Subject: Walking robots for relays and public events

Hello,

We run relays, openings and visitor halls for cities, with our own crews. We want full-size, battery-powered humanoid robots that walk and jog on two legs, wave, and carry a relay torch in one hand. We would take 200 a year. We keep them running ourselves and pay for every repair, so no joint drive may come in a left and a right version.

A robot should look adult: 1.5 to 1.85 m tall. Standing with its arms down, it must fit an 800 mm doorway. With torch and shoes it may weigh 75 kg at most. The torch weighs 1.6 kg, is about 750 mm long and has a round grip of 54 mm. The robot wears our team kit: laced training shoes in size 42 and a stretch-mesh singlet in size M.

It should jog at about 5 km/h on paved road, in dry weather, with road dust, from 5 to 35 °C. One charge must last an hour. Our chargers and spares are for 60 V. One person with one hand tool should change the battery within five minutes.

People stand close by. We need an emergency stop to ISO 13850 on the robot and another by radio, and no single fault may defeat them. When switched off, the robot hangs from our two-hook hoist.

We can pay about €90,000 each. We understand that you have milling, turning, grinding, sheet-metal, welding and printing in house, and regular suppliers for castings, forgings, extrusions, mouldings, heat treatment, coating and electronics.

Please tell us what you would build, and where it falls short.

Regards,
Head of Operations

**Design reasoning**

## Landing on one leg

The worst regular load is a jogging step. I take twice body weight on one foot at the mass limit: 2 × 75 × 9.81 = 1,472 N. With the knee bent 62° and the hip over the ankle, the knee lies 160 mm off the line between them, so it needs 1,472 × 0.160 = 236 N m. The hips are 175 mm apart, so hip roll needs 1,472 × 0.0875 = 129 N m.

Thigh and shin are 285 and 345 mm. The robot stands 824 mm to the hip roll axis and 1,680 mm to the crown. The trunk has no waist joint.

## Where the heavy drives go

| Choice | Taken | Rejected, and why |
|---|---|---|
| Knee | Drive high on the thigh, with a crank and link | Drive on the knee axis: its bought parts alone (1.4 kg) move from 125 to 285 mm below the hip and add 0.09 kg m² to each swinging leg |
| Ankle | Two small drives in the shin, with rods to the foot | One such drive per axis: 1.15 × 36 = 41 N m in pitch, against 88 needed |
| Hip roll | Drive behind the hip, second bearing in front | Drive bearing alone: 1,472 N × 86 mm = 127 N m of tilt on it and its 8 mm bracket |
| Shoulder to elbow | Bought hollow-shaft modules, 80 mm across, with brakes | The 100 mm leg drive: wider, no brake, no way through for the lead |

## Torque, axis by axis

Leg figures are motor peak × ratio before losses, then the peak I rate. The ankle's two figures hold one at a time, since both motors work on both axes. Arm needs are the torch's static share, at shoulder and elbow with it upright; the arm's own weight comes on top.

| Axis | Needs, N m | Gives, N m |
|---|---|---|
| Hip roll | 129 | 8 × 20 = 160; 130 |
| Hip yaw, turning a sole of at least 280 mm at friction 0.7 | 736 × 0.7 × 0.280 / 4 = 36 | 4 × 20 = 80; 70 |
| Hip pitch, mass 80 mm ahead | 118 | 160; 130 |
| Knee | 236 | 8 × 40 = 320; 290 |
| Ankle pitch, load 60 mm ahead | 88 | 2 × 41.4 × 38/33 = 95; 91 |
| Ankle roll, load 25 mm aside | 37 | 2 × 41.4 × 29/33 = 73; 58 |
| Shoulder, arm straight out (645 mm) | 10.1 | 24 continuous, 65 to 70 peak |
| Elbow, arm twist (up to 380 mm) | 6.0 | 24 continuous, 55 to 70 peak |
| Wrist, torch tilted, its centre about 195 mm from the grip and so up to 230 mm from an axis | 3.6 | 4 continuous, 12 peak |

To hold the torch at twice its weight with friction of 0.5 on both sides, the fingers must press with 31 N. Four finger drives at 0.4 N m give only 19 N, since the curling fingertips close 83 mm per radian: 4 × 0.4 / 0.083. Each drive needs 0.4 × 31 / 19 = 0.65 N m, and may need more room in the hand. Their worm gears lock, so the grip needs no current.

## The knee link

Crank and lever are both 40 mm, so the knee follows its drive one to one. The link force is torque / (40 mm × sin(knee angle + 15°)). At 290 N m it is 8.9 kN at 40° and at 110°. Outside that span the controller holds it under 9 kN, which leaves 93 N m at 0° and 150°.

- The crank is 42CrMo4 in one piece with its 16 mm pin: 9 kN × 6.1 mm bends the drilled root to about 145 MPa, before the notch; its fatigue life has to be worked out.
- PTFE-lined bushes see 9,000 / (16 × 12) = 47 MPa.
- Two NJ 204 roller bearings carry about 5.2 kN each, against a static rating of 22 kN.

## Leg drives that fit either side

There are twelve leg drives in four builds: large for hip roll and pitch, a longer one for the knee, medium for yaw, small for the ankles. None is handed. To save cost, we use no complete bought modules here. We buy motor, gear set and crossed-roller bearing, and turn the housings ourselves. The knee shares motor, bearing, output flange, front ring and driver board with the hip. A lip seal and an O-ring keep dust out, and the large driver boards cool through the back cover.

## What 200 a year does to the pieces

| Pieces | Material | Process, and what it asks |
|---|---|---|
| Pelvis, hip brackets, thigh plates, shin, knee link, ankle cranks and blocks | 7075-T6 | Milled from billet, anodised; cutter radii in pockets |
| Drive housings and covers; output flanges | 6061-T6; 7075-T6 | Turned, then drilled and milled |
| Most arm, hand and head brackets, trunk plates | 6061-T6 | Milled |
| Knee and foot shafts, ankle rods and crosses, knee and wrist cranks, shin pins | 42CrMo4, 16MnCr5 | Turned or milled; running seats ground |
| Trays, shear panel, leg guards | 5052-H32 | Laser cut, some bent |
| Large covers | PC-ABS | Injection moulded, painted; 1.5° draft on the limbs' skins |
| Shoe fillers, neck collar, fan ducts | PA12 | Powder printed, no tools |

Casting tools for the frame would be spread over only 200 to 400 pieces a year. Moulds pay where one shape repeats: front and back upper-arm covers are alike, so one tool makes 800 a year. Three identical trays carry the converters, the battery and the power board.

## Power, stop and leads

The bought 60 V, 6 Ah pack slides in from behind on two rails and plugs itself in. Two screws hold it and its hatch. The stop button's two contacts and the radio stop act on a two-channel relay with two contactors in series, so either contactor cuts every drive while the computers stay on. The relay signals the motion computer at once and lets the contactors go up to 3 s later.

A 12 mm loom loops outside each hip to the knee drive, and 7 mm leads go on from there. The ankles' lead crosses the knee in a free loop of 195 mm between two clamps. The arm's 6 mm lead crosses shoulder roll on the axis, so there it only twists. Fans draw air in by the hatch and the pelvis and blow it out through the flanks and the mesh singlet.

## Building and opening it

1. Build and run in the leg drives.
2. Fit the roll drives and cradles. Press in the front trunnion and its bearing while the cradle is empty and an anvil fits behind the post.
3. Add the yaw drives; build shins and thighs; hang each thigh in its yoke. The outer yoke arm is bonded into its bearing, because the pitch drive leaves no room for an anvil.
4. Bolt the legs under the pelvis; load the trunk; add covers, battery, singlet, head, arms and shoes.

## Check against the brief

| Target | Verdict |
|---|---|
| 1.5 to 1.85 m | Met: 1,680 mm |
| 800 mm doorway | Met: 2 × (285 + 55.5) = 681 mm |
| 75 kg | To be weighed: the budget is 56.6 kg with torch, but the pieces add up to an estimated 64 kg |
| Torch | Grip too weak, so the torch could fall; arm and stronger grip to be tested: the arm's own weight is not in the torques above and must be added before release, and the wrist has little to spare for a long hold |
| Jog at 5 km/h | To be tested, flat-footed only. Pushing off at 122 mm ahead of the ankle would take 180 N m, against 91. Even flat-footed, a load 60 mm ahead and 25 mm aside at once takes 88/95 + 37/73 = 1.4 times the ankle drives' peak: they must be stronger, or the gait must keep the load nearer the ankle. Hip roll has 1% in hand and ankle pitch 3%, on an assumed load, so landing force and gear losses have to be worked out |
| One hour, 60 V | Voltage met; time not shown: 360 Wh allows 360 W on average, of which the electronics are rated at about 140 W. The jog's power has to be worked out; if it tops the other 220 W, the pack must grow |
| Battery in five minutes | To be tested: lift the singlet's hem, then two screws, if each spare pack has its own hatch |
| Emergency stops | To be assessed to ISO 13850 and for single faults, radio included: two channels are provided, but the legs have no brakes, so a stopped robot sinks and may fall on someone. The stop relay therefore has delayed outputs and an undelayed signal to the motion computer, so that the robot can kneel and bend down until its trunk, too, rests on the ground before its drives lose power; the delay, of 3 s at most, has to be set and tested from a jog, and with the motion computer failed. The button still needs a yellow background |
| Hoist | To be proof-loaded: two M8 eyes, 37.5 kg each at the limit |
| Shoes and singlet | Shoes not met: size 42 is 42 × 6.67 = 280 mm long inside, and the sole drawn is 272 mm outside. The shoe fillers follow the foot plate, so they are 224 mm long and leave 56 mm empty. They must be lengthened to fit a measured pair. Singlet to be tried on: it is fitted before head and arms, so a change of kit may mean taking them off. It also needs holes for stop button, switch and charging socket, which we have to ask you about |
| Dust, 5 to 35 °C | Dust not met: leg drives are sealed and arm drives must be ordered so, but knee and ankle bearings are open and need regreasing, and the fans draw unfiltered air through the trunk. Those bearings need seals, for which room has to be found, and the air inlets filter mats. The gap between pelvis and waist shell must then be closed too, or the air goes round the mats. Cooling to be tested at 35 °C, with the mats in |
| Wave | To be tried: the shoulder lifts sideways to 120° and the elbow bends to 150° |
| No handed drives | Met: each leg, arm and finger drive fits both sides |
| €90,000 | Not costed; served by our own leg drives, shared covers and trays, and no casting tools. Quotes and machine hours are needed, also to show that we can make 200 a year |

Known weak spots:
- Beyond about 130° of knee bend, the outer thigh plate presses on the lead between the ankle drives. The controller therefore keeps the knee below 125°. Without power a leg can still fold on to about 149°, where the plate meets that drive's cover, and pinch the lead, which needs another way past the upper ankle drive.
- The bent knee has no stop ahead of that lead. It needs one, and the blow that this must bear has to be worked out.
- Nothing solid stops the knee at 0° either. Without power it can bend backward, and at −15° crank and link lie in line, so that the drive may not bring it back. A nose on the inner thigh plate, in front of the shin, would strike the other leg as a hip turns inward. The stop needs another place, and the blow that it must bear has to be worked out.
- At −111° of hip pitch, with roll and yaw at zero, the thigh meets the front hip bracket, short of the −115° range, so the controller stops it at −108°. With the hip turned, this has to be tried.
- The idler bearings at shoulder roll, elbow and neck are pressed on both rings, which makes them slow to change.

The model that follows doesn't have the stronger finger drives, the longer shoe fillers, the bearings' seals, the filter mats, the closed waist gap, the button's yellow background, the knee's stops or the lead's new way yet. All of them hold up its release.

design.py (build123d, millimetres) builds the pieces and their assembly, and ends with product, the parts list, where each made piece names the folder of its shop programs. Part 1 of 6:

FILE: design.py
"""Every link is drawn upright about its own joint: X is the robot's left, Y its back, Z up."""
import math
from bisect import bisect
from collections import defaultdict
from contextlib import contextmanager
from functools import cache
from itertools import accumulate
from types import SimpleNamespace as Sizes

from build123d import *


# ---------------------------------------------------------------- skeleton
HIP_X, HIP_DROP, THIGH, SHIN, ANKLE_HEIGHT = 87.5, 124, 285, 345, 70
SHOULDER_X, SHOULDER_Z, UPPER_ARM, ELBOW_AHEAD, FOREARM, WRIST_STEP = 285, 490, 285, 20, 235, 20
NECK_Y, NECK_Z = 10, 660

POSE = {
    "left": Sizes(hip_roll=-4, hip_yaw=0, hip_pitch=-35, knee=62, ankle_pitch=-27, ankle_roll=4,
                  shoulder_pitch=33, shoulder_roll=-1, arm_twist=0, elbow=-111, forearm_twist=0,
                  wrist_flexion=7, wrist_deviation=8, fingers=(2, 3, 4, 5), thumb_swing=20, thumb_bend=45),
    "right": Sizes(hip_roll=0, hip_yaw=-3, hip_pitch=-46, knee=89, ankle_pitch=-24, ankle_roll=0,
                   shoulder_pitch=-48, shoulder_roll=0, arm_twist=-3, elbow=-88, forearm_twist=0,
                   wrist_flexion=0, wrist_deviation=40, fingers=None, thumb_swing=70, thumb_bend=None),
}
HEAD_YAW, HEAD_PITCH = 3, 0
RANGE = Sizes(hip_roll=(-18, 38), hip_yaw=(-45, 45), hip_pitch=(-115, 90), knee=(0, 150),
              ankle_pitch=(-45, 20), ankle_roll=(-15, 15), shoulder_pitch=(-180, 90),
              shoulder_roll=(-20, 120), arm_twist=(-90, 90), elbow=(-150, 0), forearm_twist=(-90, 90),
              wrist_flexion=(-75, 40), wrist_deviation=(-40, 40), finger=(0, 70), thumb_swing=(0, 90),
              thumb_bend=(0, 70), neck_yaw=(-80, 80), neck_pitch=(-25, 25))

# ---------------------------------------------------------------- fits and screws
PRESS, TIGHT, KEEN = 0.035, 0.03, 0.01  # interference of a ground pin in a reamed hole, of a part on a shoulder, and of a bearing
SLIP, BOND, LEAD, RIDGE = 0.04, 0.1, 0.5, 0.06  # play of a pilot, glue line, lead-in chamfer, and what a grooved pin has over its hole
PITCH = {2: 0.4, 2.5: 0.45, 3: 0.5, 4: 0.7, 5: 0.8, 6: 1.0, 8: 1.25}
CLEARANCE = {2: 2.4, 2.5: 2.9, 3: 3.4, 4: 4.5, 5: 5.5, 6: 6.6}  # ISO 273 medium
CAP_HEAD = {2: 3.8, 2.5: 4.5, 3: 5.5, 4: 7, 5: 8.5, 6: 10}  # ISO 4762
PAN_HEAD = {2: (4, 1.6), 2.5: (5, 2.1), 3: (5.6, 2.4)}  # ISO 7045
BUTTON_HEAD = {3: 5.7, 4: 7.6, 5: 9.5, 6: 10.5, 8: 14}  # ISO 7380
COUNTERBORE = {2: 4.2, 3: 6, 4: 8, 5: 9.5, 6: 11}
BEARINGS = {"686": (6, 13, 5), "6801": (12, 21, 5), "6804": (20, 32, 7), "6805": (25, 37, 7),
            "6903": (17, 30, 7), "NJ204": (20, 47, 14)}
HK1010, KNEE_BUSH = (10, 14, 10), (16, 18, 12)  # a drawn cup needle bearing, and a wrapped bush to ISO 3547
CUP_SEAT, THRUST_WASHER = HK1010[1] - TIGHT, (10.3, 20, 1.5)  # R6, as a drawn cup needs in aluminium; a PTFE-faced washer to ISO 6525
GROMMET = Sizes(hole=14, bore=11, length=4, flange=16.5)
MAIN_D, CHAIN_D, ARM_D, WRIST_D = 8, 7, 6, 4  # a core of 16 mm2; leads with cores of 2.5, 1.5 and 1 mm2
CABLE_BEND = 3  # the least radius of a lead's bend, in diameters

# ---------------------------------------------------------------- leg actuators
# The output face is z = 0 and the body lies below it.
MOUNT, RING_BACK, RACE = -3, -5.5, -6.5  # mounting face, back of the front ring, front of the output bearing
NIP = 0.15  # what clamps a ring of the output bearing stops so far short of its own seat, more than the ring's tolerance
COVER_DEPTH, COVER_SPIGOT, COVER_LIP, COVER_WALL, MOTOR_BACK = 11, 4.5, 1.5, 2, 21
BOARD_T, BOARD_LEDGE, SOCKET_W, SOCKET_H, SOCKET_L, SOCKET_UP = 1.6, 10.4, 30, 6, 12, 6
MOUTH, HOOD, HOOD_SCREW, GLAND = 7.5, (45, 10.5, 8), 19, 4  # the socket's two mouths, and the loom's plug over both
PILOT_H, O_RING, LOBE_R = 2.5, 1, 4.2
BOARD_ANGLES, PLANET_ANGLES, TIE_ANGLES = (30, 150, 270), (30, 150, 270), (90, 210, 330)
PHASES = Sizes(angle=-20, width=14, depth=3.8, corner=3.1, floor=4.5, plug=10, pin=2.5, reach=6, poles=(-4.2, 0, 4.2))  # the motor's lead, its channel and its plug
ENCODER_ROD, ENCODER_MAGNET, ENCODER_RING, ENCODER_UP = (2, 34), (6, 2.5), (12, 18, 2), 14  # the output's rod and magnet, and the rotor's ring
GAP_PAD, GAP_PAD_Y, PAD_GAP, DRIVER_POCKET = (38, 10, 1), -18, 0.8, (48, 31, 3.5)  # under the MOSFETs; the pocket's sizes and its middle
LARGE_WIRES = Sizes(hole=3, motor=[(-17, -9), (0, -9), (17, -9)], supply=[(-3.5, 25), (3.5, 25)], bus=(10.4, 22.9))  # where they meet the driver board
SMALL_WIRES = Sizes(hole=1.75, motor=[(-9.6, -5), (0, -5), (9.6, -5)], supply=[(-2.3, 12.6), (2.3, 12.6)], bus=(8, 10.5))
LARGE = Sizes(name="Large", od=114, rim=114, length=77, race=(60, 90, 13), seal=(70, 78), spigot=84, bore=98,
              gear=(84, 74), shrink=0.08, orbit=46, shoulder=-34.5, neck=56, stator=87, bearing="6801", shank=5.5, ratio=20,
              mount=(5, 102, 8), out=(6, 46), pilot=24, pin=8, dowel=5, tie=(6, 46, 22), small=3, cover_pcd=104,
              board=(74, 66, 2.5), wires=LARGE_WIRES, board_name="Large", own_name="Large")
KNEE = Sizes(**{**vars(LARGE), "rim": 119, "length": 83, "shoulder": -40.5, "ratio": 40, "own_name": "Knee"})  # its last stage is 16 wide, a hip's 10
MEDIUM = Sizes(name="Medium", od=100, rim=100, length=66, race=(60, 76, 8), seal=(65, 71), spigot=78, bore=84,
               gear=(72, 67), shrink=0.07, orbit=46, shoulder=-27, neck=48, stator=73, bearing="6801", shank=5.5, ratio=20,
               mount=(5, 88, 6), out=(6, 46), pilot=24, pin=8, dowel=5, tie=(6, 46, 16), small=3, cover_pcd=90,
               board=(74, 66, 2.5), wires=LARGE_WIRES, board_name="Large", own_name="Medium")
SMALL = Sizes(name="Small", od=68, rim=68, length=65, race=(30, 55, 10), seal=(42, 48), spigot=51, bore=53,
              gear=(48, 45), shrink=0.05, orbit=27, shoulder=-26, neck=28, stator=44, bearing="686", shank=3.5, ratio=36,
              mount=(3, 61.5, 6), out=(4, 35), pilot=14, pin=4, dowel=3, tie=(3, 22, 18), small=2, cover_pcd=58,
              board=(46, 40, 2), wires=SMALL_WIRES, board_name="Small", own_name="Small")
BACK_PCD = 82  # six M4 in the large cover

# ---------------------------------------------------------------- pelvis and hip
PELVIS_W, PELVIS_FRONT, PELVIS_BACK, PELVIS_Z, PELVIS_TOP, PELVIS_FLOOR = 266, -84, 96, 70, 120, 8
PELVIS_SCALLOP = (24, 28, 34)  # width, height and pitch of the recesses along its lower edge
ROLL_FACE, ROLL_PLATE, ROLL_FLANGE, BRACKET_FRONT, BRACKET_T, BRACKET_R = 73, 8, 11, -78, 12, 20
ROLL_SCREWS = [(x, 82) for x in (-34, -11, 11, 34)]
FRONT_SCREWS = [(x, -67) for x in (-12, 12)]
ROLL_DOWELS, FRONT_DOWELS = [(-22.5, 82), (22.5, 82)], [(0, -73), (0, -63)]  # they keep the roll actuator and its far bearing in line
YAW_FACE, CRADLE_FLOOR, CRADLE_IN, POST_T, REAR_POST, TRUNNION_SHANK = -30, 8, 52, 12, (58, 67), 12
YOKE_TOP, YOKE_BOTTOM, YOKE_R, YOKE_IN, YOKE_OUT, YOKE_STEP, BOSS_D = -36, -58, 32, 47, 59, 2, 60
YOKE_SCREWS = [(y, -47) for y in (-20, 0, 20)]
LOOM_D, SLEEVE_D, LOOM_Y, LOOM_NOTCH, SADDLE_SCREWS, ROLL_LEAD_Z = 12, 20, -22, 32, [(0, -20), (0, 20)], 100
LOOM_GRIP, LOOM_GUIDE, FRAME_SADDLE = 11, 15, (-32, 180)  # the frame's saddle grips the loom; it slides in the yoke's, as the hip turns
IMU_Y, IMU_SCREWS = -52, [(-16, -52), (16, -52)]

# ---------------------------------------------------------------- thigh and knee; (y, z) from the hip pitch axis
THIGH_IN, THIGH_OUT, THIGH_TOP, GUARD_T = 37, 46, 58, 2
DRUM, DRUM_FACE, DRUM_FLANGE, CUP_D = (-8, -125), 20, 6, 120
FRONT_SLOPE, FRONT_OFF, FRONT_FROM, FRONT_TO = 4, 62, -36, 104  # front plate: off and along from the drum's centre
EDGE_SCREW_X = (THIGH_IN + THIGH_OUT) / 2
KNEE_IN, KNEE_OUT, KNEE_RIB, THIGH_TAPER = 32, 40, -214, (-188, -257)  # the plates' faces at the knee, where their rib begins, and where they narrow
FRONT_PLATE_SCREWS, FRONT_SLOT = [(s * x, v) for s in (-1, 1) for x, v in ((EDGE_SCREW_X, -28), (38, 94))], (24, 82, 34, 5)
GUARD_LIPS, GUARD_BEND = (36, 20), 2  # how far the guard runs on over the top facet and the lowest one
PITCH_TURN = 45  # the pitch actuator is turned so far, to bring its socket to the back
THIGH_SPACERS, SPACER_HEADS, SPACER_THREAD = [(42, -66), (2, -205)], (THIGH_OUT, 44), 14  # and where their screws' heads lie
KNEE_BOSS_R, KNEE_BOSS_IN, KNEE_BEARING, KNEE_THREAD, KNEE_NUT = 28, 24, "NJ204", 17, 5  # the nut is a KM3 to DIN 981
KNEE_SHAFT_D, KNEE_SPAN = BEARINGS[KNEE_BEARING][0], KNEE_BOSS_IN + BEARINGS[KNEE_BEARING][2]  # the shaft's head and its nut bear so far out
KNEE_RELIEF, KNEE_TIP = (KNEE_THREAD / 2 - 0.9, 0.5 - KNEE_SPAN, 3.5 - KNEE_SPAN), -KNEE_SPAN - KNEE_NUT - 1  # radius and flanks of the thread's run-out
KNEE_CRANK, KNEE_LEAD, KNEE_EYE_R, LINK_BOW, CRANK_BACK, SPANNER_PCD = 40, 15, 13, 9, 4, 18
KNEE_PIN_D, KNEE_PIN_NOSE, LINK_T = KNEE_BUSH[0], 15, KNEE_BUSH[2]
KNEE_JOURNAL, CRANK_SEAT, CRANK_WASHER = KNEE_PIN_D - 0.025, 6, (8.4, 24, 2)  # f7, for the bushes; the washer is DIN 9021
CRANK_PIN = (DRUM_FACE - LINK_T / 2 - 0.1, DRUM_FACE + LINK_T / 2 + 0.1)  # its root and its end, from the actuator's face
LINK_LENGTH = math.hypot(DRUM[0], THIGH + DRUM[1])
LINK_LEAN = math.degrees(math.atan2(-DRUM[0], THIGH + DRUM[1]))
# The ankles' lead crosses the knee in a free loop between two clamps, on the inner side of the link
CLAMP = Sizes(width=8, height=8.5, ends=(-5, 10.5), screw=7.5, thread=7.5, squeeze=0.4)  # its ends and its screw count from the lead
THIGH_CLAMP, CLAMP_PAD, THIGH_POCKET = (28, 22, -150), 20, 5  # the pad's face and the lead's (y, z); the pad stands in the inner plate's pocket
SHIN_CLAMP = (18, -30)  # the lead lies so far from the shin's middle, and so far along the back of its head

# ---------------------------------------------------------------- shin, ankle and foot
SHIN_W, SHIN_HEAD_W, SHIN_FORK_W, SHIN_FRONT, SHIN_BACK, SHIN_SLOT, FORK_SLOT = 72, 46, 46, -44.5, -10.5, 14, 26
SHIN_HEAD_R, SHIN_NAPE = 22, (-4, -34)  # the head's back is flat between two such rounds, at the knee and at the nape
ANKLE_DRIVES, ANKLE_FACE, ANKLE_CRANK, CRANK_D, CRANK_HUB, CRANK_T, CRANK_BOSS = (-106, -177), -38.5, 33, 47, 7, 7, 12
ROD_LENGTHS, ROD_D, ROD_END_REACH, ROD_END_THREAD, BALL_D, BALL_W = (245, 174), 8, 30, 10, 12.7, 13
FOOT_SHAFT, FOOT_SHAFT_L, ANKLE_PIN_D, BLOCK_IN, BLOCK_T, BLOCK_R = (-38, -16), 45, 10, 16, 12, 11
FOOT_TOP, FOOT_T, FOOT_SHAFT_D, FOOT_SHAFT_THREAD, ROD_SHOULDER, ROD_RELIEF = -36, 8, 10, 14, 37, 2.3
CROSS_BORE = ANKLE_PIN_D - 2 * KEEN  # ground after hardening, for an m6 pin
CUP_SUNK, CROSS_SHOULDER, CROSS_FLAT = 0.3, BLOCK_IN - THRUST_WASHER[2] - 0.15, FORK_SLOT / 2 - THRUST_WASHER[2] - 0.1
TOE_LAST, HEEL_LAST, TOE_LAST_SCREWS, HEEL_LAST_SCREWS = -63, 45, [(0, -70), (0, -126)], [(-12, 54), (12, 54)]
TOE_SCREWS, HEEL_SCREWS = [(0, -22), (0, -40)], [(0, 22), (0, 36)]
# Rows along the foot: (y, x0, x1, z0, z1, fullness, widest line)
SHOE = [(-188, -33, 33, -56, -32, 2.4, -49), (-145, -44, 44, -56, -25, 2.5, -49), (-105, -47.5, 47.5, -56, -16, 2.7, -49), (-65, -46, 46, -56, -5, 3.2, -49),
        (0, -43.5, 43.5, -56, -11, 4, -49), (30, -42, 42, -56, -8, 4, -49), (78, -38, 38, -56, -6, 3.4, -49)]
SHOE_ENDS, SHOE_MOUTH, HEEL_PAD, TOE_TIP = ((20, "dome"), (28, "dome")), 41, 58, -152
SOLE = [(26, -191, 45), (50, -150, 80), (51, -90, 400), (43.5, 56, 45), (22, 81, 36)]  # one edge, from toe to heel
SOLE_TOP, ROCKER, TOE_SPRING = -47, -122, 11
LACES, LACE = (-74, -90, -106), (40, 4.5, 1.6, 22)  # length, width, thickness and slant
LAST_WALL, LAST_GROW, INSTEP, HEEL_TOP = 2.5, 3, Sizes(top=-11, slope=13.5, radius=80), -28

# ---------------------------------------------------------------- bought joint modules
BIG = Sizes(name="Arm module", od=80, length=66, flange=54, out=(4, 32, 6), back=(4, 68), pilot=20, bore=14, thread=9)
MID = Sizes(name="Forearm module", od=50, length=46, flange=34, out=(3, 24, 4), back=(3, 42), pilot=14, bore=9, thread=7)
TINY = Sizes(name="Wrist module", od=40, length=38, flange=26, out=(3, 18, 4), back=(3, 32), pilot=10, bore=6, thread=7)
SPIGOT_H, PLUG = 2, (10, 8, 3)
BIG_DOWELS, BIG_DOWEL_D, DOWEL_IN = [(-16, 0), (16, 0)], 4, 5

# ---------------------------------------------------------------- arm
WALL, COVER_GAP, SKIN_DRAFT, DRAFT = 2.5, 0.3, 1.5, 0.7  # the covers' draft in degrees, on their skins and on ends, notches and posts
STUB_D, STUB_L, PAD_IN, PAD_OUT = 42, 41, 45, 62
ROLL_DRUM = Sizes(r=43, bore=81, neck=(58, 62), corner=22, blend=10, pocket=(25.5, 6, 19), slot=17, lead=(-54, -60))
ARM_FACE, ARM_FLOOR, IDLER_IN, CHEEK_OUT, CHEEK_R = 36, 6, 37, 45, 28  # across a shoulder roll or elbow joint
# The arm's lead passes through the roll module's hollow shaft: in by a groove in the housing's floor, out by one in the fork's cheek
LEAD_GROOVE, IDLER_STEP, IDLER_ROOM, IDLER_HEAD = ARM_D + 0.2, 4, 60, 70  # the idler bearing stands out by a step, to let the lead under it
WAY_IN = Sizes(angle=-25, bow=(32, -53), corner=48, rise=(27, 18.5), past=8)  # its corners: (x, z) outside the drum, then radii along the groove and beyond the axis
WAY_OUT = Sizes(angle=-120, past=6, corner=24, y=-44, depth=5, window=(-54, -65), level=-66)  # it passes between two screws, then through a window to the inside
TWIST_TOP, TWIST_PLATE, FOREARM_TOP, FOREARM_PLATE = -94, 10, -58, 8
TWIST_FACE, FOREARM_FACE = TWIST_TOP - BIG.length, FOREARM_TOP - MID.length
SHOULDER_TIES, ELBOW_TIES = [(-10, -89), (10, -89)], [(12, -54), (28, -54)]
UPPER_COVER_SCREWS = [(0, -44), (0, -72)]
ELBOW_COVER_SCREWS = [(-12, -42), (6, -42)]
FOREARM_COVER_SCREWS = [(-2, -38), (26, -28), (20, -44)]
WRIST_COVER_SCREWS = [(0, -16), (0, -82)]
ELBOW_WEB, ELBOW_NECK = (18, 30), [(20.5, -100.5, -7), (8, -71, 5), (-19, -71, 5), (-31.5, -79, -7)]
WRIST_IN, WRIST_OUT, WRIST_PLATE, WRIST_DRIVE = 24, 29, 7, -45
WRIST_AXIS = -FOREARM - FOREARM_FACE
WRIST_TIES = [(-11, -3.5), (11, -3.5)]
WRIST_CRANK, WRIST_LEVER, WRIST_CRANK_T, WRIST_LINK_T, BLOCK_HALF, WRIST_PIN_D = 16, 72, 4, 3, 18, 5
STUD_D, STUD_L, STUD_OUT, BLOCK_TOP = 6, 16, WRIST_LINK_T + 0.3, 12  # the pins in the link's eyes; the block's is ISO 8735
TINY_FACE, TINY_PLATE = TINY.length / 2, 5
CUFF = Sizes(t=1.5, half=24.5, top=20, bend=8, narrow=17.5, r=23, middle=-22, screws=[(-3, 0), (10, 0)])
WRIST_WALL, WRIST_MOUTH, WRIST_EAR = 2, 22, 26  # the cover is open so far above the flexion axis, and its ears reach so far round it
# Rows along a limb: (z, x0, x1, y0, y1, fullness, seam)
UPPER_COVER = [(TWIST_FACE, -46, 46, -47, 47, 2.2, 0), (-130, -47, 47, -49, 49, 2.3, 0), (-90, -45, 45, -52, 52, 2.6, 0),
               (-55, -43, 43, -52, 52, 3, 0), (-25, -41, 41, -51, 51, 3.4, 0), (0, -38, 38, -50, 50, 3.6, 0)]
UPPER_CAP_R, UPPER_CAP_Y, UPPER_CAP_SEAM, UPPER_CROTCH = 44, 54, 30, -59
ELBOW_COVER = [(-117, -33.5, 33.5, -55, 20, 4.5, -16), (-98, -35.5, 35.5, -51, 27.5, 4.5, -8), (-84, -35.5, 35.5, -42, 32, 4.5, -2), (-66, -36.5, 36.5, -32, 36, 4.2, 0),
               (-32, -41.5, 41.5, -38, 42, 3.1, 0), (-0.5, -45.5, 45.5, -46, 46.5, 2.3, 0)]
BARREL_R, BARREL_ENDS, ELBOW_LEAD_Z = 43, (-35, ARM_FACE - ARM_FLOOR - COVER_GAP), -108  # the sleeve's end, round the elbow module
SEAM_R, SEAM_GAP, FOREARM_LIP = 41, 0.2, -64  # the forearm is nearly round where it twists
FOREARM_COVER = [(-140, -36.5, 36.5, -19, 59, 2.3, 20), (FOREARM_FACE, -SEAM_R, SEAM_R, ELBOW_AHEAD - SEAM_R, ELBOW_AHEAD + SEAM_R, 2.3, ELBOW_AHEAD),
                 (-82, -45, 45, -21.5, 63, 2.6, 20), (-60, -49.8, 49.8, -22, 65.5, 3, 19), (-42, -52.5, 52.5, -26, 66.5, 3.6, 14),
                 (-20, -54, 54, -36.5, 59, 4.2, 6), (42, -54, 54, -43, 50, 4.5, 0)]
ELBOW_EAR, ELBOW_CAP_R, ELBOW_CAP_X, HEEL_VENT = (42, "arch"), 30, 55.5, (-38, 25)
WRIST_COVER = [(WRIST_AXIS - WRIST_EAR - 2, -28, 28, -32.5, 32.5, 3.6, 0), (-110, -30.5, 30.5, -34, 34, 3.3, 0), (-60, -34.5, 34.5, -37, 37, 2.8, 0),
               (-25, -37.8, 37.8, -39.3, 39.3, 2.5, 0), (-SEAM_GAP, -SEAM_R, SEAM_R, -SEAM_R, SEAM_R, 2.3, 0)]

# ---------------------------------------------------------------- hand
KNUCKLES = {"index": (-30, -114), "middle": (-10, -117), "ring": (10, -114), "little": (30, -107)}  # (y, z) in the left hand
KNUCKLE_ARC = (-12, 5, 110)  # frame and shells end on this circle
FINGER_IN, FORK_DEPTH, FORK_CORNER, TONGUE_L, FINGER_PIN = 5.3, 12, 2.5, 9.5, (2, 16)
# Turned links: radius of the ball at the root, length of the straight part, whole length, radius at the end
PROXIMAL, MIDDLE, THUMB_BASE, THUMB = Sizes(r=8.8, straight=38, length=38, end=8.8), Sizes(r=8.6, straight=9.5, length=19, end=7.4), \
    Sizes(r=15, straight=12, length=58, end=10.5), Sizes(r=10.5, straight=6, length=19, end=7.4)
TIP_BEND, TIP_PIN, TIP_R, TIP_WALL, TIP_GRIP, TIP_LENGTHS = 22, (6, 16), (6.9, 6), 3.2, 0.15, {"Long": 18, "Short": 12}
FINGERTIPS = {"index": "Long", "middle": "Long", "ring": "Long", "little": "Short", "thumb": "Short"}
DRIVE_L, DRIVE_HALF, DRIVE_SCREW, LUG, WHEEL_R = 44, (6, 5), 24, (-5, 3.3), 7
ANCHOR, TIP_LEVER, FINGER_LINK_T = (8, -52), (6, 213), 1.5  # radius and angle from the back of the hand
LINK_EYE, LINK_HOLE, LINK_WAIST, LINK_CHANNEL = 2.2, 2.2, 2.4, (5.8, 4.2)  # the channel's floor and its width
KEY, KEY_L = 4, 16  # DIN 6885 B
FINGER_DRIVE = (0.15, 0.4, 120)  # rated and peak N m, degrees a second
THUMB_AT, THUMB_TILT, THUMB_BORE, THUMB_NOSE = (-33, -50), 20, 16, 11
HAND_PLATE, HAND_NECK, HAND_EDGE = (-9.5, -4.5), (12, -29, -22), [(26, -42, 10), (36.5, -68, 20), (36.5, -120)]  # its two faces; half width, foot and top of the neck
PAD, PAD_AT, GRIP = (52, 28, 6), (-7, -88), (-41.6, -105)  # the torch's axis passes through the grip
# Rows along the hand: (z, y0, y1), then height, fullness and highest line of the palm and of the back
HAND = [(-107, -42.5, 42.5, (14, 4.5, 0), (11.5, 3.2, 0)), (-88, -44, 44, (15.5, 4.2, 0), (16, 2.8, 0)), (-66, -42, 42, (21, 3, -6), (20.5, 2.5, 0)),
        (-48, -37, 36.5, (24, 2.5, -8), (22, 2.4, 0)), (-23, -34, 33, (24, 2.4, -6), (22, 2.4, 0))]
HAND_HEEL, HAND_WALL, PALM_SCREWS, BACK_SCREWS = (17, "dome"), 2, [(-10, -64), (18, -66)], [(-20, -85), (20, -80), (-4, -56)]
CONTROLLER, CONTROLLER_AT, CONTROLLER_SCREWS = (24, 16, 4), (16, -53), [(-9, 0), (9, 0)]
TORCH = [(24, 0), (27, 180), (27, 350), (55, 745)]  # radius, height
TORCH_GRIP = 235

# ---------------------------------------------------------------- trunk
FRAME_IN, FRAME_OUT, FRAME_HALF, FRAME_TOP, TOP_T = 108, 116, 66, 546, 8
FRAME_FOOT = PELVIS_Z + PELVIS_FLOOR
FOOT_SCREWS, TOP_SCREWS, FRAME_WINDOWS = (-50, 0, 50), (-44, 0, 44), [(102, 172), (188, 256), (344, 420)]
SHELF_Z, TRAY_Z, DECK_Z, TRAY_T, TRAY_LIP, TRAY_SCREWS = 146, 228, 430, 2, 22, [(-54, -14), (54, -14)]
CLINCH_HOLE, TRAY_BEND = 5.4, 2
SHELL_SCREWS, WAIST_SCREWS, CAP_SCREWS = (272, 512), (156, 200), [(-47, 25), (47, 25), (0, -58)]
BATTERY, BATTERY_BACK, BATTERY_RIB, BATTERY_PLAY = (110, 130, 190), FRAME_HALF + 3, (5, 6), 0.3
RAIL_X, RAIL_OUT, RAIL_H, RAIL_SCREWS = 65, 70, 14, (-34, 34)
DOCK_Z, DOCK, DOCK_NOSE, DOCK_SCREWS = 252, (64, 24, 14), (40, 16, 15), [(-26, 0), (26, 0)]  # the socket that the battery plugs into
HATCH_HALF, HATCH_TOP, HATCH_SCREWS, HATCH_GRIP = 74, 422, [(x, z) for x in (-44, 44) for z in (286, 402)], (60, 16)
SHEAR_Z, SHEAR_T, SHEAR_SCREWS = (PELVIS_TOP + 1, DECK_Z), 2, (126, 178, 240, 330, 422)
SHEAR_WINDOWS = [(-52, 172, 52, 28), (66, 160, 20, 20), (88, 266, 24, 20), (-90, 342, 28, 24), (90, 342, 28, 24)]  # for leads: middle and size
CHOPPER, CHOPPER_Z = (58, 96, 24), 340
COMPUTER, COMPUTER_Z, COMPUTER_SCREWS = (42, 120, 112), 300, [(y, z) for y in (-52, 52) for z in (-46, 46)]
FAN, FAN_Z, FAN_SCREWS = (60, 15), 300, [(-25, -25), (25, 25)]
DUCT_L, DUCT_FLANGE, OUTLETS = 18.5, 3, [(-18, 19), (-6, 24), (6, 24), (18, 19)]  # the slots in each flank: height from the fan's axis, and half length
POWER_BOARD, POWER_T, POWER_HOLES, STANDOFF = (190, 100), 2.4, [(x, y) for x in (-90, 90) for y in (-44, 44)], 8
PLUGS = Sizes(loom=76.5, yaw=60, arm=45, arm_24=30, computer=15, chopper=0,  # along the board's front edge
              roll=76, in_24=56, feed=38, in_19=22, plus=-56, minus=-40, fan=25,  # along its back edge and its sides
              coils=(-20, 43), stop=(2, 43), neck=(8, 11), buses=(12, 24), terminals=42)
BUS_HEADERS = [(PLUGS.loom, -26), (PLUGS.yaw, -26), (PLUGS.roll, 29), (PLUGS.arm, -26)]  # three for a leg, one for an arm
FRONT_FUSES, BACK_FUSES, NECK_FUSE, FUSE_PEG = -8, 13, -10, 2.4  # each lead has a fuse of its own, in line with its plug
FUSES = ([(s * x, FRONT_FUSES) for x in (PLUGS.loom, PLUGS.yaw, PLUGS.arm, PLUGS.arm_24, PLUGS.computer) for s in (1, -1)] + [(PLUGS.chopper, FRONT_FUSES)]
         + [(x, BACK_FUSES) for x in (PLUGS.roll, -PLUGS.roll, PLUGS.feed, NECK_FUSE)])
UNIT_SCREWS, CONTACTOR, CONVERTER_24, CONVERTER_19 = [(0, -24), (0, 24)], (46, 60, 44), (61, 117, 30), (58, 96, 24)
SHELF_UNITS = [("Contactor", (-66, -32)), ("Contactor", (-66, 32)), ("Converter 24 V", (0, 0)), ("Converter 19 V", (66, 0))]
TOP_UNIT, TOP_UNITS = (62, 84, 22), [("Modem", (-58, 0)), ("Stop receiver", (58, 0))]
EYES, EYE, EYE_WELL = [(-42, 56), (42, 56)], Sizes(collar=20, hole=20, outside=36, thread=13), (42, 36, 560)  # the well's width, front and floor
STOP_AT, STOP_SEAT, WAIST_GATE = (0, 462), (112.5, 115.5), (104.5, 216)
SWITCH_AT, CHARGER_AT, PANEL_SEAT = (-23, 256), (23, 256), (105.5, 108.5)
CAP, CAP_DROP = ((138, 68, 60), (162, 66, 58), (185, 50, 42)), 24  # x, upper and lower radius
CAP_HOLE, CAP_RING = 60, (57, 68, 1.5)
CHEST_Z, CHEST_TOP, NECK_HOLE, WAIST_Z, PARTING_PAST = 226, 596, 58, PELVIS_TOP + 6, 10
SINGLET_T, SINGLET_GAP, BINDING = 1, 3, (9, 0.8)  # how far it stands off the shells; the binding's width, and how far it stands out
NECKLINE = (570, 72, 34)  # the scoop in front: its lowest point and its half axes
TRUNK_HALF, TRUNK_FRONT, TRUNK_BACK, TRUNK_ARCS = 164, 128, 120, (400, 85, 700)  # over the singlet; radii of flank, corner and face
TRUNK_WIDEST, TRUNK_BULGE, HEM_IN, SHOULDER_IN, SHOULDER_ROUND = 430, 300, 10, 7, 50

# ---------------------------------------------------------------- head, from the neck pitch axis
STALK_D, NECK_BASE, HUB_R, HUB_X = 44, (-36, -30), 21, 65
FACE_RIM, HEAD_SEAM = (-109, 72, -23, 150, 100), (-13, 78, -33, 196, 128)  # y, half width, bottom, top, and the height of the widest place
FACE_LEAN, FOREHEAD, HEAD_BACK, BACK_FULLNESS, JAW = 7, 60, 68, 2.4, 0.85  # degrees; the forehead is so many degrees of an ellipse
RING, RING_ROUND, FUNNEL_BACK, FUNNEL_IN = 8, 3, -78, 4.5  # the ring round the face, and the funnel that leads in from it
ARCH = [(-52, -60, 26), (HEAD_SEAM[0], 83, 84), (10, 116, 48), (46, -60, 10)]  # a belt round these circles is a side arch's outline
EAR = [(-55, -50, 14), (-8, 60, 71), (100, 93, 14), (100, -50, 14)]  # and round these, the opening under it
ARCH_TIP, ARCH_TAB = 14, ((-94, -85), (24, 34))
CAMERA, CAMERA_Y, LIDAR, LIDAR_Y, WINDOW = (90, 30, 25), -62, (65, 65, 36), 0, (64, 13)
POD, POD_FLOOR, POD_WALL, POD_SIDE, POD_FRONT, POD_BACK, POD_LEAD_HOLE = 111, 3, 5, 50, -70, 52, (22, 39.7)  # the sensor tray
POD_TOPS, POD_STEP = (135, 151), 20  # its walls are lower behind this step
STRUT_IN, STRUT_OUT, STRUT_TOP, STRUT_SCREWS, HUB_POCKET, HUB_CAP = 42.5, 58, 130, [(27, 124), (36, 118.5)], 28, (30, 3)
MASK_SCREWS, ARCH_SCREWS, CROWN_SCREWS = [(-51, 117), (51, 117)], [(-40, 145), (14, 146)], [(-16, 129), (16, 129)]
CAMERA_SCREWS, LIDAR_SCREWS = [(-22, CAMERA_Y), (22, CAMERA_Y)], [(x, LIDAR_Y + y) for x in (-26, 26) for y in (-26, 26)]
INSERT = Sizes(d=4, length=6, boss=7.5)  # a brass M3 insert

X, Y, Z = Vector(1, 0, 0), Vector(0, 1, 0), Vector(0, 0, 1)
CUT, KEEP = Mode.SUBTRACT, Mode.INTERSECT
UP = (Align.CENTER, Align.CENTER, Align.MIN)


# ================================================================ sketch planes and features
def side(x):
    """Sketch in (y, z); extrudes toward +X."""
    return Plane.YZ.offset(x)


def front(y):
    """Sketch in (x, z); extrudes toward -Y."""
    return Plane.XZ.offset(-y)


def level(z):
    return Plane.XY.offset(z)


def slope_of(angle):
    return math.tan(math.radians(angle))


def polar(r, angle):
    return r * math.cos(math.radians(angle)), r * math.sin(math.radians(angle))


def circle_of(pcd, count, first=None, about=(0, 0)):
    """A bolt circle; without a first angle it straddles the first axis."""
    first = 180 / count if first is None else first
    return [(about[0] + u, about[1] + v) for u, v in (polar(pcd / 2, first + 360 * k / count) for k in range(count))]


def shifted(points, by):
    return [(u + by[0], v + by[1]) for u, v in points]


def both_sides(half):
    """Corners with their mirror images across the second axis."""
    return [*half, *((-p[0], *p[1:]) for p in half[::-1])]


def aim(origin, z_dir, y_dir=None):
    """A place whose own Z and Y point the given ways."""
    y_dir = y_dir or (Y if abs(z_dir.Z) > 0.9 else Z)
    return Location(Plane(origin, x_dir=y_dir.cross(z_dir), z_dir=z_dir))


def spots(way, at, points=((0, 0),)):
    """Places on the face that looks along an axis, at that coordinate; points are the other two coordinates."""
    return [aim((at, u, v) if way.X else (u, at, v) if way.Y else (u, v, at), way) for u, v in points]


def box(x, y, z, mode=Mode.ADD):
    """A block between two values on each axis."""
    with Locations([(sum(x) / 2, sum(y) / 2, sum(z) / 2)]):
        Box(*(abs(b - a) for a, b in (x, y, z)), mode=mode)


def contour(*corners):
    """A polygon in the open sketch; a third number rounds its corner."""
    arcs = []
    for before, corner, after in zip(corners[-1:] + corners[:-1], corners, corners[1:] + corners[:1]):
        p, r = Vector(corner[:2]), corner[2] if len(corner) > 2 else 0
        a, b = (Vector(before[:2]) - p).normalized(), (Vector(after[:2]) - p).normalized()
        half = math.acos(a.dot(b)) / 2
        arcs.append((p + a * (r / math.tan(half)), p + (a + b).normalized() * (r / math.sin(half) - r), p + b * (r / math.tan(half))))
    join_arcs(arcs)


def wrap(*wheels):
    """The outline of a belt laid anticlockwise round (u, v, radius); a negative radius is a hollow."""
    runs = []
    for (u0, v0, r0), (u1, v1, r1) in zip(wheels, wheels[1:] + wheels[:1]):
        runs.append(math.atan2(v1 - v0, u1 - u0) - math.pi / 2 - math.asin((r1 - r0) / math.hypot(u1 - u0, v1 - v0)))
    arcs = []
    for (u, v, r), a, b in zip(wheels, runs[-1:] + runs[:-1], runs):
        sweep = (b - a) % math.tau if r >= 0 else -((a - b) % math.tau)
        arcs.append([Vector(u + r * math.cos(t), v + r * math.sin(t)) for t in (a, a + sweep / 2, a + sweep)])
    join_arcs(arcs)


def join_arcs(arcs):
    edges = []
    for (start, middle, end), following in zip(arcs, arcs[1:] + arcs[:1]):
        if (end - start).length > 1e-6:
            edges.append(Edge.make_three_point_arc(start, middle, end))
        if (following[0] - end).length > 1e-6:
            edges.append(Edge.make_line(end, following[0]))
    add(Face(Wire(edges)))


def chamfered(profile):
    """A lathe profile of (radius, z) with its chamfers worked in; a third number chamfers its corner."""
    points = []
    for before, corner, after in zip(profile[-1:] + profile[:-1], profile, profile[1:] + profile[:1]):
        for other in (before, after) if len(corner) > 2 else (corner,):
            step = corner[2] / math.dist(corner[:2], other[:2]) if other is not corner else 0
            points.append(tuple(c + (o - c) * step for c, o in zip(corner[:2], other[:2])))
    return points


def turned(profile, places=(Location(),), mode=Mode.ADD):
    """Revolves a lathe profile about the Z axis of each place."""
    section = Face(Wire.make_polygon([(r, 0, z) for r, z in chamfered(profile)]))
    solid = revolve(section, Axis.Z, mode=Mode.PRIVATE)
    with Locations(*places):
        add(solid, mode=mode)


def bosses(places, d, height, lead=0):
    turned([(0, 0), (d / 2, 0), (d / 2, height, lead) if lead else (d / 2, height), (0, height)], places)


def bores(places, d, depth, lead=0):
    mouth = [(d / 2 + lead, 0), (d / 2, -lead)] if lead else [(d / 2, 0)]
    turned([(0, 0), *mouth, (d / 2, -depth), (0, -depth)], places, CUT)


def taps(places, m, depth):
    """Blind tapped holes, drilled two pitches deeper than the thread."""
    core, end = (m - PITCH[m]) / 2, -depth - 2 * PITCH[m]
    turned([(0, 0), (m / 2, 0), (m / 2, -depth), (core, -depth), (core, end), (0, end)], places, CUT)


def counterbores(places, m, depth, sink):
    r, head = CLEARANCE[m] / 2, COUNTERBORE[m] / 2
    turned([(0, 0), (head, 0), (head, -sink), (r, -sink), (r, -depth), (0, -depth)], places, CUT)


def countersinks(places, m, depth, sunk=0):
    r, head = CLEARANCE[m] / 2, 1.12 * m  # ISO 10642
    turned([(0, sunk), (head + sunk, sunk), (r, r - head), (r, -depth), (0, -depth)], places, CUT)


# ================================================================ lofted skins
def section(x, y0, y1, z0, z1, n, mid, pull=Vector(), tilt=0):
    """A rounded outline across X, widest at mid; n is 2 for an ellipse and 6 for nearly a square.
    For a mould it narrows along the pull, and its plane leans back by tilt times the draft."""
    y, half, edges = (y0 + y1) / 2, (y1 - y0) / 2, []
    for high in (z1 - mid, z0 - mid):
        def drafted(p):
            inward = Vector(0, (y - p.Y) / half, 0) if pull.Z else Vector(0, 0, (mid - p.Z) / abs(high))
            return p + (inward * slope_of(SKIN_DRAFT) - X * (tilt * slope_of(DRAFT))) * p.dot(pull)

        turns = [k * math.pi / 400 for k in range(401)]
        rise = [abs(math.sin(t)) ** (2 / n) if 0 < k < 400 else 0 for k, t in enumerate(turns)]
        fine = [(x, y + half * math.copysign(abs(math.cos(t)) ** (2 / n), math.cos(t)), mid + high * r) for t, r in zip(turns, rise)]
        run = [0, *accumulate(math.dist(a, b) for a, b in zip(fine, fine[1:]))]
        marks = [(bisect(run, s := run[-1] * k / 12) - 1, s) for k in range(1, 12)]
        between = [Vector(fine[i]) + (Vector(fine[i + 1]) - Vector(fine[i])) * ((s - run[i]) / (run[i + 1] - run[i])) for i, s in marks]
        first, last, step = Vector(fine[0]), Vector(fine[-1]), Z * math.copysign(run[-1] / 12, high)
        ways = [drafted(first + step) - drafted(first), drafted(last) - drafted(last + step)]
        edges.append(Edge.make_spline([drafted(p) for p in (first, *between, last)], ways, parameters=list(range(13)), scale=False))
    return Wire(edges)


def closed_end(row, depth, how):
    """Rows that close an end over a depth: a "dome", or an "arch" that keeps most of its width."""
    x, y0, y1, z0, z1, n, mid = row
    y, rows = (y0 + y1) / 2, []
    for f in (0.12, 0.2, 0.3, 0.4, 0.5, 0.6, 0.7, 0.8, 0.87, 0.93, 0.97, 0.99, 1):
        k = f if how == "dome" else 0.94 + 0.06 * f
        rows.append((x + depth * (1 - math.sqrt(1 - f * f)), y + (y0 - y) * k, y + (y1 - y) * k, mid + (z0 - mid) * f, mid + (z1 - mid) * f, n, mid))
    return rows


def even(rows):
    """Rows at even steps, on curves that pass through the given ones and never overshoot them."""
    steps = [math.hypot(b[0] - a[0], max(abs(v - u) for u, v in zip(a[1:5], b[1:5]))) for a, b in zip(rows, rows[1:])]
    rates = [[(v - u) / h for u, v in zip(a, b)] for a, b, h in zip(rows, rows[1:], steps)]
    slopes = [rates[0], *([2 * p * q / (p + q) if p * q > 0 else 0 for p, q in zip(a, b)] for a, b in zip(rates, rates[1:])), rates[-1]]
    out, count = [], min(max(round(sum(steps) / 12), 12), 36)
    for i in range(count):
        s, k = i * sum(steps) / (count - 1), 0
        while k < len(steps) - 1 and s > steps[k]:
            s, k = s - steps[k], k + 1
        t, h = s / steps[k], steps[k]
        out.append([(1 + 2 * t) * (1 - t) ** 2 * a + t * (1 - t) ** 2 * h * p + t * t * (3 - 2 * t) * b + t * t * (t - 1) * h * q
                    for a, b, p, q in zip(rows[k], rows[k + 1], slopes[k], slopes[k + 1])])
    return out


ALONG_Z, ALONG_Y = Plane((0, 0, 0), x_dir=Z, z_dir=Y), Plane((0, 0, 0), x_dir=Y, z_dir=Z)

def skin(rows, wall=0.0, start=None, end=None, at=ALONG_Z, pull=Vector(), past=1):
    """A smooth solid through rows, with draft on the half toward the pull. With a wall it is the room inside, which runs past an open end."""
    if wall:
        def slope(k, i):
            a, b = rows[max(k - 1, 0)], rows[min(k + 1, len(rows) - 1)]
            return (b[i] - a[i]) / (b[0] - a[0])
        rows = [(r[0], *(r[i] + wall * math.hypot(1, slope(k, i)) * (1 if i % 2 else -1) for i in range(1, 5)), *r[5:]) for k, r in enumerate(rows)]
    for way, how in ((1, start), (-1, end)):
        first, rest = (rows[0], rows[1:]) if way > 0 else (rows[-1], rows[-2::-1])
        first = (first[0] + way * (wall if how else -past * bool(wall)), *first[1:])
        rows = ((closed_end(first, way * (how[0] - wall), how[1]) if how else [first]) + rest)[::way]
    low, high, pull = rows[0][0], rows[-1][0], at.to_local_coords(pull)
    pull = Vector(*map(round, pull))
    return Solid.make_loft([at * section(*row, pull, 2 * (row[0] - low) / (high - low) - 1) for row in even(rows)])


def screw_posts(way, foot, points, m, outer, grip=3, tall=100):
    """Posts from a frame's face out to a cover's skin, each with a well for its screw."""
    hole, well, spread, feet = CLEARANCE[m] / 2, COUNTERBORE[m] / 2, tall * slope_of(DRAFT), spots(way, foot, points)
    with BuildPart(mode=Mode.PRIVATE) as posts:
        turned([(0, 0), (well + 2, 0), (well + 2 + spread, tall), (0, tall)], feet)
        add(outer, mode=KEEP)
    add(posts.part)
    turned([(0, 0), (hole, 0), (hole, grip), (well, grip), (well + spread, tall), (0, tall)], feet, CUT)


def notch(outline, depth):
    """Cuts an outline, which is drawn at the notch's floor, out through a cover's rim with draft."""
    extrude(outline.sketch, depth, taper=-DRAFT, mode=CUT)


# ================================================================ standard parts
def make_screw(standard, m, length):
    """Without its edge breaks, and a domed head as a cone"""
    with BuildPart() as screw:
        if standard == "ISO4762":
            top, head = m, [(m / 2, 0), (CAP_HEAD[m] / 2, 0), (CAP_HEAD[m] / 2, m)]
        elif standard == "ISO10642":
            top, head = 0, [(m / 2, -0.62 * m), (1.12 * m, 0)]
        elif standard == "ISO7045":
            d, top = PAN_HEAD[m]
            head = [(m / 2, 0), (d / 2, 0), (d / 2, top)]
        else:
            d, top = BUTTON_HEAD[m], 0.55 * m
            head = [(m / 2, 0), (d / 2, 0), (0.3 * d, top)]
        turned([(0, -length), (m / 2, -length), *head, (0, top)])
        with BuildSketch(level(top)):
            RegularPolygon(0.4 * m, 6)
        extrude(amount=-0.4 * m, mode=CUT)
    return screw.part


def make_ring(bore, outside, width):
    """A plain ring that stands on z = 0: a bearing's race, a seal or a spacer."""
    with BuildPart() as ring:
        turned([(bore / 2, 0), (outside / 2, 0), (outside / 2, width), (bore / 2, width)])
    return ring.part


def seat_of(number):
    """The N7 bore that takes a bearing's outer ring, and its depth."""
    return BEARINGS[number][1] - KEEN, BEARINGS[number][2]


def make_race(number, inner):
    bore, outside, width = BEARINGS[number]
    split = bore + 0.32 * (outside - bore)
    return make_ring(bore, split, width) if inner else make_ring(split + 0.1, outside, width)


def make_liner(bore, outside, width, over=0.0):
    """A drawn cup, or a wrapped bush, which is oversize until it is pressed in."""
    inner, outer = (bore + SLIP) / 2, (outside + over) / 2
    with BuildPart() as liner:
        turned([(inner, 0, LEAD), (outer, 0), (outer, width), (inner, width, LEAD)])
    return liner.part


def make_grommet():
    """Its flange lies on z = 0."""
    bore, rim, flange = GROMMET.bore / 2, (GROMMET.hole + PRESS) / 2, GROMMET.flange / 2
    with BuildPart() as grommet:
        turned([(bore, -GROMMET.length), (rim, -GROMMET.length, LEAD), (rim, 0), (flange, 0), (flange, 1.2), (bore, 1.2, 0.8)])
    return grommet.part


def make_pin(d, length, grooved=0):
    """Without its edge breaks; the ridges that grooves raise along its upper end are drawn as a band"""
    with BuildPart() as pin:
        Cylinder(d / 2, length, align=UP)
        if grooved:
            bosses(spots(-Z, length), d + RIDGE, grooved)
    return pin.part


def make_nut(m, flats, height):
    with BuildPart() as nut:
        with BuildSketch():
            RegularPolygon(flats / 2, 6, major_radius=False)
            Circle(m / 2, mode=CUT)
        extrude(amount=height)
    return nut.part


def make_insert():
    with BuildPart() as insert:
        turned([(1.5, 0), (INSERT.d / 2, 0), (INSERT.d / 2, -INSERT.length), (1.5, -INSERT.length)])
    return insert.part


# ================================================================ leg actuators
def mount_points(a):
    return circle_of(a.mount[1], a.mount[2])


def output_points(a):
    return circle_of(a.out[1], 6, 0)


def dowel_points(a):
    return circle_of(a.out[1], 3, 30)


def board_points(a):
    return [polar(a.board[1] / 2, angle) for angle in BOARD_ANGLES]


def carrier_points(a, angles):
    return [polar(a.tie[1] / 2, angle) for angle in angles]


def lobe_points(a):
    """Six lobes along the gear case's rim take its torque into the housing."""
    height = min(2.5, (a.race[1] - a.gear[0]) / 2 - 0.3)
    return circle_of(a.gear[0] + 2 * (height - LOBE_R), 6)


def gear_front(a):
    return RACE - a.race[2]


def motor_back(a):
    return MOTOR_BACK - a.length


def cover_seat(a):
    return COVER_DEPTH + COVER_SPIGOT - a.length


def phase_channel(a, start):
    """The outline of the channel in which the motor's lead passes the rotor, from this radius outward."""
    floor, half = a.bore / 2 + PHASES.depth, PHASES.width / 2
    with Locations(Rot(0, 0, PHASES.angle)):
        contour(*((x, y, PHASES.corner) for x, y in ((start, -half), (floor, -half), (floor, half), (start, half))))


def housing_profile(a):
    end, seat, face, lip = COVER_DEPTH + NIP - a.length, cover_seat(a), RING_BACK - NIP, a.od / 2 - COVER_LIP
    race, gear, neck = a.race[1] / 2, a.gear[0] / 2, a.neck / 2 + 0.5
    band = [(a.od / 2, seat + 2.5), (a.rim / 2, seat + 2.5, 1)] if a.rim > a.od else []
    return [(a.od / 2, face, LEAD), *band, (a.rim / 2, end, 0.3), (lip, end, LEAD), (lip, seat), (a.bore / 2, seat, LEAD), (a.bore / 2, a.shoulder - 2),
            (neck, a.shoulder - 2), (neck, a.shoulder), (gear, a.shoulder), (gear, gear_front(a), 0.3), (race, gear_front(a)), (race, face, LEAD)]


def make_housing(a):
    with BuildPart() as housing:
        turned(housing_profile(a))
        bores(spots(Z, gear_front(a), lobe_points(a)), 2 * LOBE_R, gear_front(a) - a.shoulder)
        with BuildSketch(level(cover_seat(a))):
            phase_channel(a, a.bore / 2 - 8)
        extrude(amount=a.shoulder - 2 - cover_seat(a), mode=CUT)
        taps(spots(Z, RING_BACK - NIP, mount_points(a)), a.mount[0], 2.4 * a.mount[0] + 1)
        taps(spots(Z, RING_BACK - NIP, circle_of(a.mount[1], 2, 0)), a.small, 2.5 * a.small)
        taps(spots(-Z, cover_seat(a), circle_of(a.cover_pcd, 4)), a.small, 2.5 * a.small + 0.5)
    return housing.part


def front_ring_profile(a):
    spigot, race = (a.spigot - SLIP) / 2, (a.race[1] - SLIP) / 2
    return [(a.seal[1] / 2, MOUNT + PILOT_H, 0.3), (spigot, MOUNT + PILOT_H, LEAD), (spigot, MOUNT), (a.od / 2, MOUNT, LEAD),
            (a.od / 2, RING_BACK), (race, RING_BACK), (race, RACE, 0.3), (a.seal[1] / 2, RACE)]


def make_front_ring(a):
    """Clamps the output bearing, carries the lip seal and pilots the actuator in its link."""
    with BuildPart() as ring:
        turned(front_ring_profile(a))
        bores(spots(Z, MOUNT, mount_points(a)), CLEARANCE[a.mount[0]], MOUNT - RING_BACK)
        countersinks(spots(Z, MOUNT, circle_of(a.mount[1], 2, 0)), a.small, MOUNT - RING_BACK)
    return ring.part


def tie_seat(a):
    return -a.tie[0] - 0.5


def pin_reach(a):
    """The carrier's pins end at this level in the flange, behind the dowels."""
    return -a.dowel - 3


def output_flange_profile(a):
    journal, end = (a.race[0] + KEEN) / 2, gear_front(a) + NIP
    return [(a.pilot / 2, 0, LEAD), (a.seal[0] / 2, 0, LEAD), (a.seal[0] / 2, RACE), (journal, RACE), (journal, end, LEAD),
            (0, end), (0, gear_front(a) + 5), (a.pilot / 2, gear_front(a) + 5)]


def make_output_flange(a):
    """Three screws draw it onto the gear set's carrier and clamp the bearing's inner ring; three pins of the carrier,
    bedded in retaining compound, drive it."""
    end = gear_front(a) + NIP
    with BuildPart() as flange:
        turned(output_flange_profile(a))
        bores(spots(Z, 0, output_points(a)), a.out[0], -end)
        bores(spots(Z, 0, dowel_points(a)), a.dowel, -end)
        bores(spots(-Z, end, carrier_points(a, PLANET_ANGLES)), a.pin, (0 if a is SMALL else pin_reach(a)) - end)
        counterbores(spots(Z, 0, carrier_points(a, TIE_ANGLES)), a.tie[0], -end, -tie_seat(a))
    return flange.part


def bell_d(a):
    return a.bore - 5


def rotor_shaft_profile(a):
    bore, _, width = BEARINGS[a.bearing]
    back, journal, collar, rim = motor_back(a), (bore + KEEN / 2) / 2, bore / 2 + 1, (bell_d(a) - SLIP) / 2
    hub, room = (ENCODER_RING[0] - SLIP) / 2, ENCODER_MAGNET[0] / 2 + 0.5
    return [(a.shank / 2, back + 2 * width), (journal, back + 2 * width, 0.3), (journal, back), (collar, back), (collar, back - 1.5),
            (rim, back - 1.5, 0.3), (rim, back - 4.5), (hub, back - 4.5), (hub, back - 6, 0.3), (room, back - 6), (room, back - 4), (a.shank / 2, back - 4)]


def make_rotor_shaft(a):
    """Hollow shaft and bell in one. The sun's hexagon slides into it and is bonded, so that nothing swells the journal."""
    with BuildPart() as shaft:
        turned(rotor_shaft_profile(a))
        bores(spots(Z, motor_back(a) - 1.5, circle_of(round(0.6 * bell_d(a)), 6)), round(0.2 * bell_d(a)), 3)
        with BuildSketch(level(motor_back(a) - 4)):
            RegularPolygon(a.shank / 2, 6, major_radius=False)
        extrude(amount=4 + 2 * BEARINGS[a.bearing][2], mode=CUT)
    return shaft.part


def o_ring_z(a):
    return COVER_DEPTH - a.length + 2


def o_ring_groove(a):
    """Its radius and its two flanks."""
    return a.od / 2 - COVER_LIP - 0.8 * O_RING, o_ring_z(a) - 0.7 * O_RING, o_ring_z(a) + 0.7 * O_RING


def socket_face(a):
    return round(math.sqrt(a.od ** 2 - SOCKET_W ** 2)) / 2


def cover_profile(a):
    back, flange, spigot = -a.length, COVER_DEPTH - a.length, (a.od - SLIP) / 2 - COVER_LIP
    (groove, low, high), room, pocket = o_ring_groove(a), a.bore / 2 - 1, a.board[1] / 2 - 3
    floor = back + (COVER_WALL if a is SMALL else BOARD_LEDGE - PAD_GAP)
    return [(0, back), (a.rim / 2, back, 1), (a.rim / 2, flange, 0.3), (spigot, flange), (spigot, low), (groove, low), (groove, high),
            (spigot, high), (spigot, cover_seat(a), LEAD), (room, cover_seat(a)), (room, back + BOARD_LEDGE),
            (pocket, back + BOARD_LEDGE), (pocket, floor), (0, floor)]


def make_cover(a):
    """Back cover and heat sink of the driver board: the MOSFETs lie over the land that its pocket leaves.
    It has a window for the socket and a notch for the motor's. The knee's has a raised rim, with a flat for the loom's plug."""
    back, face, way = -a.length, socket_face(a), a.wires.bus[0] + 3
    with BuildPart() as cover:
        turned(cover_profile(a))
        with BuildSketch(level(back + COVER_WALL)):
            contour(*((x, y, PHASES.corner) for x, y in ((-way, 0), (way, 0), (way, face - SOCKET_L + 1), (-way, face - SOCKET_L + 1))))
            if a is not SMALL:
                with Locations((0, DRIVER_POCKET[2])):
                    RectangleRounded(*DRIVER_POCKET[:2], 6)
        extrude(amount=BOARD_LEDGE - COVER_WALL, mode=CUT)
        with BuildSketch(level(back + PHASES.floor)):
            phase_channel(a, a.board[1] / 4)
        extrude(amount=COVER_DEPTH + COVER_SPIGOT - PHASES.floor, mode=CUT)
        counterbores(spots(-Z, back, circle_of(a.cover_pcd, 4)), a.small, COVER_DEPTH + COVER_SPIGOT, 3.3)
        taps(spots(Z, back + BOARD_LEDGE, board_points(a)), a.board[2], 5.5)
        with BuildSketch(front(a.rim / 2)), Locations((0, back + SOCKET_UP)):
            RectangleRounded(SOCKET_W, SOCKET_H, 2.6)
        extrude(amount=a.rim / 2 - face + SOCKET_L, mode=CUT)
        if a is LARGE:
            taps(spots(-Z, back, circle_of(BACK_PCD, 6, 0)), 4, 6.5)
        if a is KNEE:
            box((-a.od / 2, a.od / 2), (face + 0.5, a.rim), (back, back + COVER_DEPTH), CUT)
            taps(spots(Y, face + 0.5, [(x, back + SOCKET_UP) for x in (-HOOD_SCREW, HOOD_SCREW)]), 3, 7)
    return cover.part


def make_driver_board(a):
    with BuildPart() as board:
        with BuildSketch():
            Circle(a.board[0] / 2)
            with Locations(*board_points(a)):
                Circle(a.board[2] / 2 + 0.1, mode=CUT)
            with Locations(*a.wires.motor, *a.wires.supply):
                Circle(a.wires.hole / 2, mode=CUT)
        extrude(amount=BOARD_T)
    return board.part


def socket_mouth(x, play=0.0):
    with Locations((x, 0)):
        w, h = 6 - play, 2 - play
        contour((-w, -h), (w - 1, -h), (w, 1 - h), (w, h - 1), (w - 1, h), (-w, h))


def make_socket():
    """Two keyed mouths, in and out, each with two power and two bus contacts that are bridged inside; its face is z = 0."""
    with BuildPart() as socket:
        with BuildSketch():
            RectangleRounded(SOCKET_W - 0.1, SOCKET_H - 0.1, 2.55)
        extrude(amount=-SOCKET_L)
        with BuildSketch():
            for x in (-MOUTH, MOUTH):
                socket_mouth(x)
        extrude(amount=-5, mode=CUT)
    return socket.part


def make_loom_plug():
    """Takes both mouths of the knee's socket. Its hood is screwed to the cover, and its glands grip the loom and the thigh's lead."""
    width, thick, height = HOOD
    with BuildPart() as hood:
        with BuildSketch(level(0.5)), Locations((0, COVER_DEPTH - SOCKET_UP - 0.2 - thick / 2)):
            RectangleRounded(width, thick, 3)
        extrude(amount=height)
        with BuildSketch(level(0.5)):
            for x in (-MOUTH, MOUTH):
                socket_mouth(x, 0.05)
        extrude(amount=-5.3)
        bosses(spots(Z, height + 0.5, [(-MOUTH, 0), (MOUTH, 0)]), LOOM_D + 2, GLAND, 1)
        bores(spots(Z, height + 0.5, [(-HOOD_SCREW, 0), (HOOD_SCREW, 0)]), CLEARANCE[3], height)
    return hood.part


def make_phase_connector(plug):
    """The plug lies in the housing's channel and the socket in the cover's notch: they meet at z = 0 as the cover goes on.
    X counts outward from the housing's bore."""
    outer, half, corner = PHASES.depth - 0.05, PHASES.width / 2 - 0.05, PHASES.corner - 0.05
    poles = spots(-Z if plug else Z, 0, [(outer / 2, y) for y in PHASES.poles])
    with BuildPart() as body:
        with BuildSketch():
            contour((-0.2, -half), (outer, -half, corner), (outer, half, corner), (-0.2, half))
        extrude(amount=PHASES.plug if plug else PHASES.floor - COVER_DEPTH - COVER_SPIGOT)
        if plug:
            bosses(poles, PHASES.pin, PHASES.reach, LEAD)
        else:
            bores(poles, PHASES.pin + SLIP, PHASES.reach + 0.5)
    return body.part


def make_gap_pad():
    with BuildPart() as pad:
        Box(*GAP_PAD, align=UP)
    return pad.part


def make_roller_race(a, inner):
    bore, outside, width = a.race
    split = (bore + outside) / 2
    return make_ring(bore, split - 0.05, width) if inner else make_ring(split + 0.05, outside, width)


def first_stage(a):
    """Pitch radii of the first stage's sun and ring, and the level at which its teeth end."""
    second = 1 + a.gear[1] / (2 * a.orbit - a.gear[1])
    ring = a.neck / 2 - 2.5
    return ring / (a.ratio / second - 1), ring, motor_back(a) + 11.5


def make_gear_case(a):
    """Both ring gears in one; the stator sits on its neck, and the rotor's bearings are bonded in its hub.
    It is shrunk into the housing, tight up to 100 C, and the output bearing's outer ring holds it down."""
    ring, seat, back, top = first_stage(a)[1], BEARINGS[a.bearing][1] / 2 + KEEN, motor_back(a), gear_front(a)
    rim, teeth = (a.gear[0] + a.shrink) / 2, a.gear[1] / 2
    with BuildPart() as case:
        turned([(0, top), (rim, top), (rim, a.shoulder, LEAD), (a.neck / 2, a.shoulder), (a.neck / 2, back, LEAD), (0, back)])
        bosses(spots(-Z, top, lobe_points(a)), 2 * LOBE_R - SLIP, top - a.shoulder)
        turned([(0, top), (teeth + 1, top), (teeth, top - 1), (teeth, a.shoulder + 2.5), (ring, a.shoulder + 2.5), (ring, back + 11), (seat - 1.5, back + 11),
                (seat - 1.5, back + 10), (seat, back + 10), (seat, back + 0.3), (seat + 0.3, back), (0, back)], mode=CUT)
    return case.part


def leg_length(a):
    return gear_front(a) - a.shoulder - 2.8
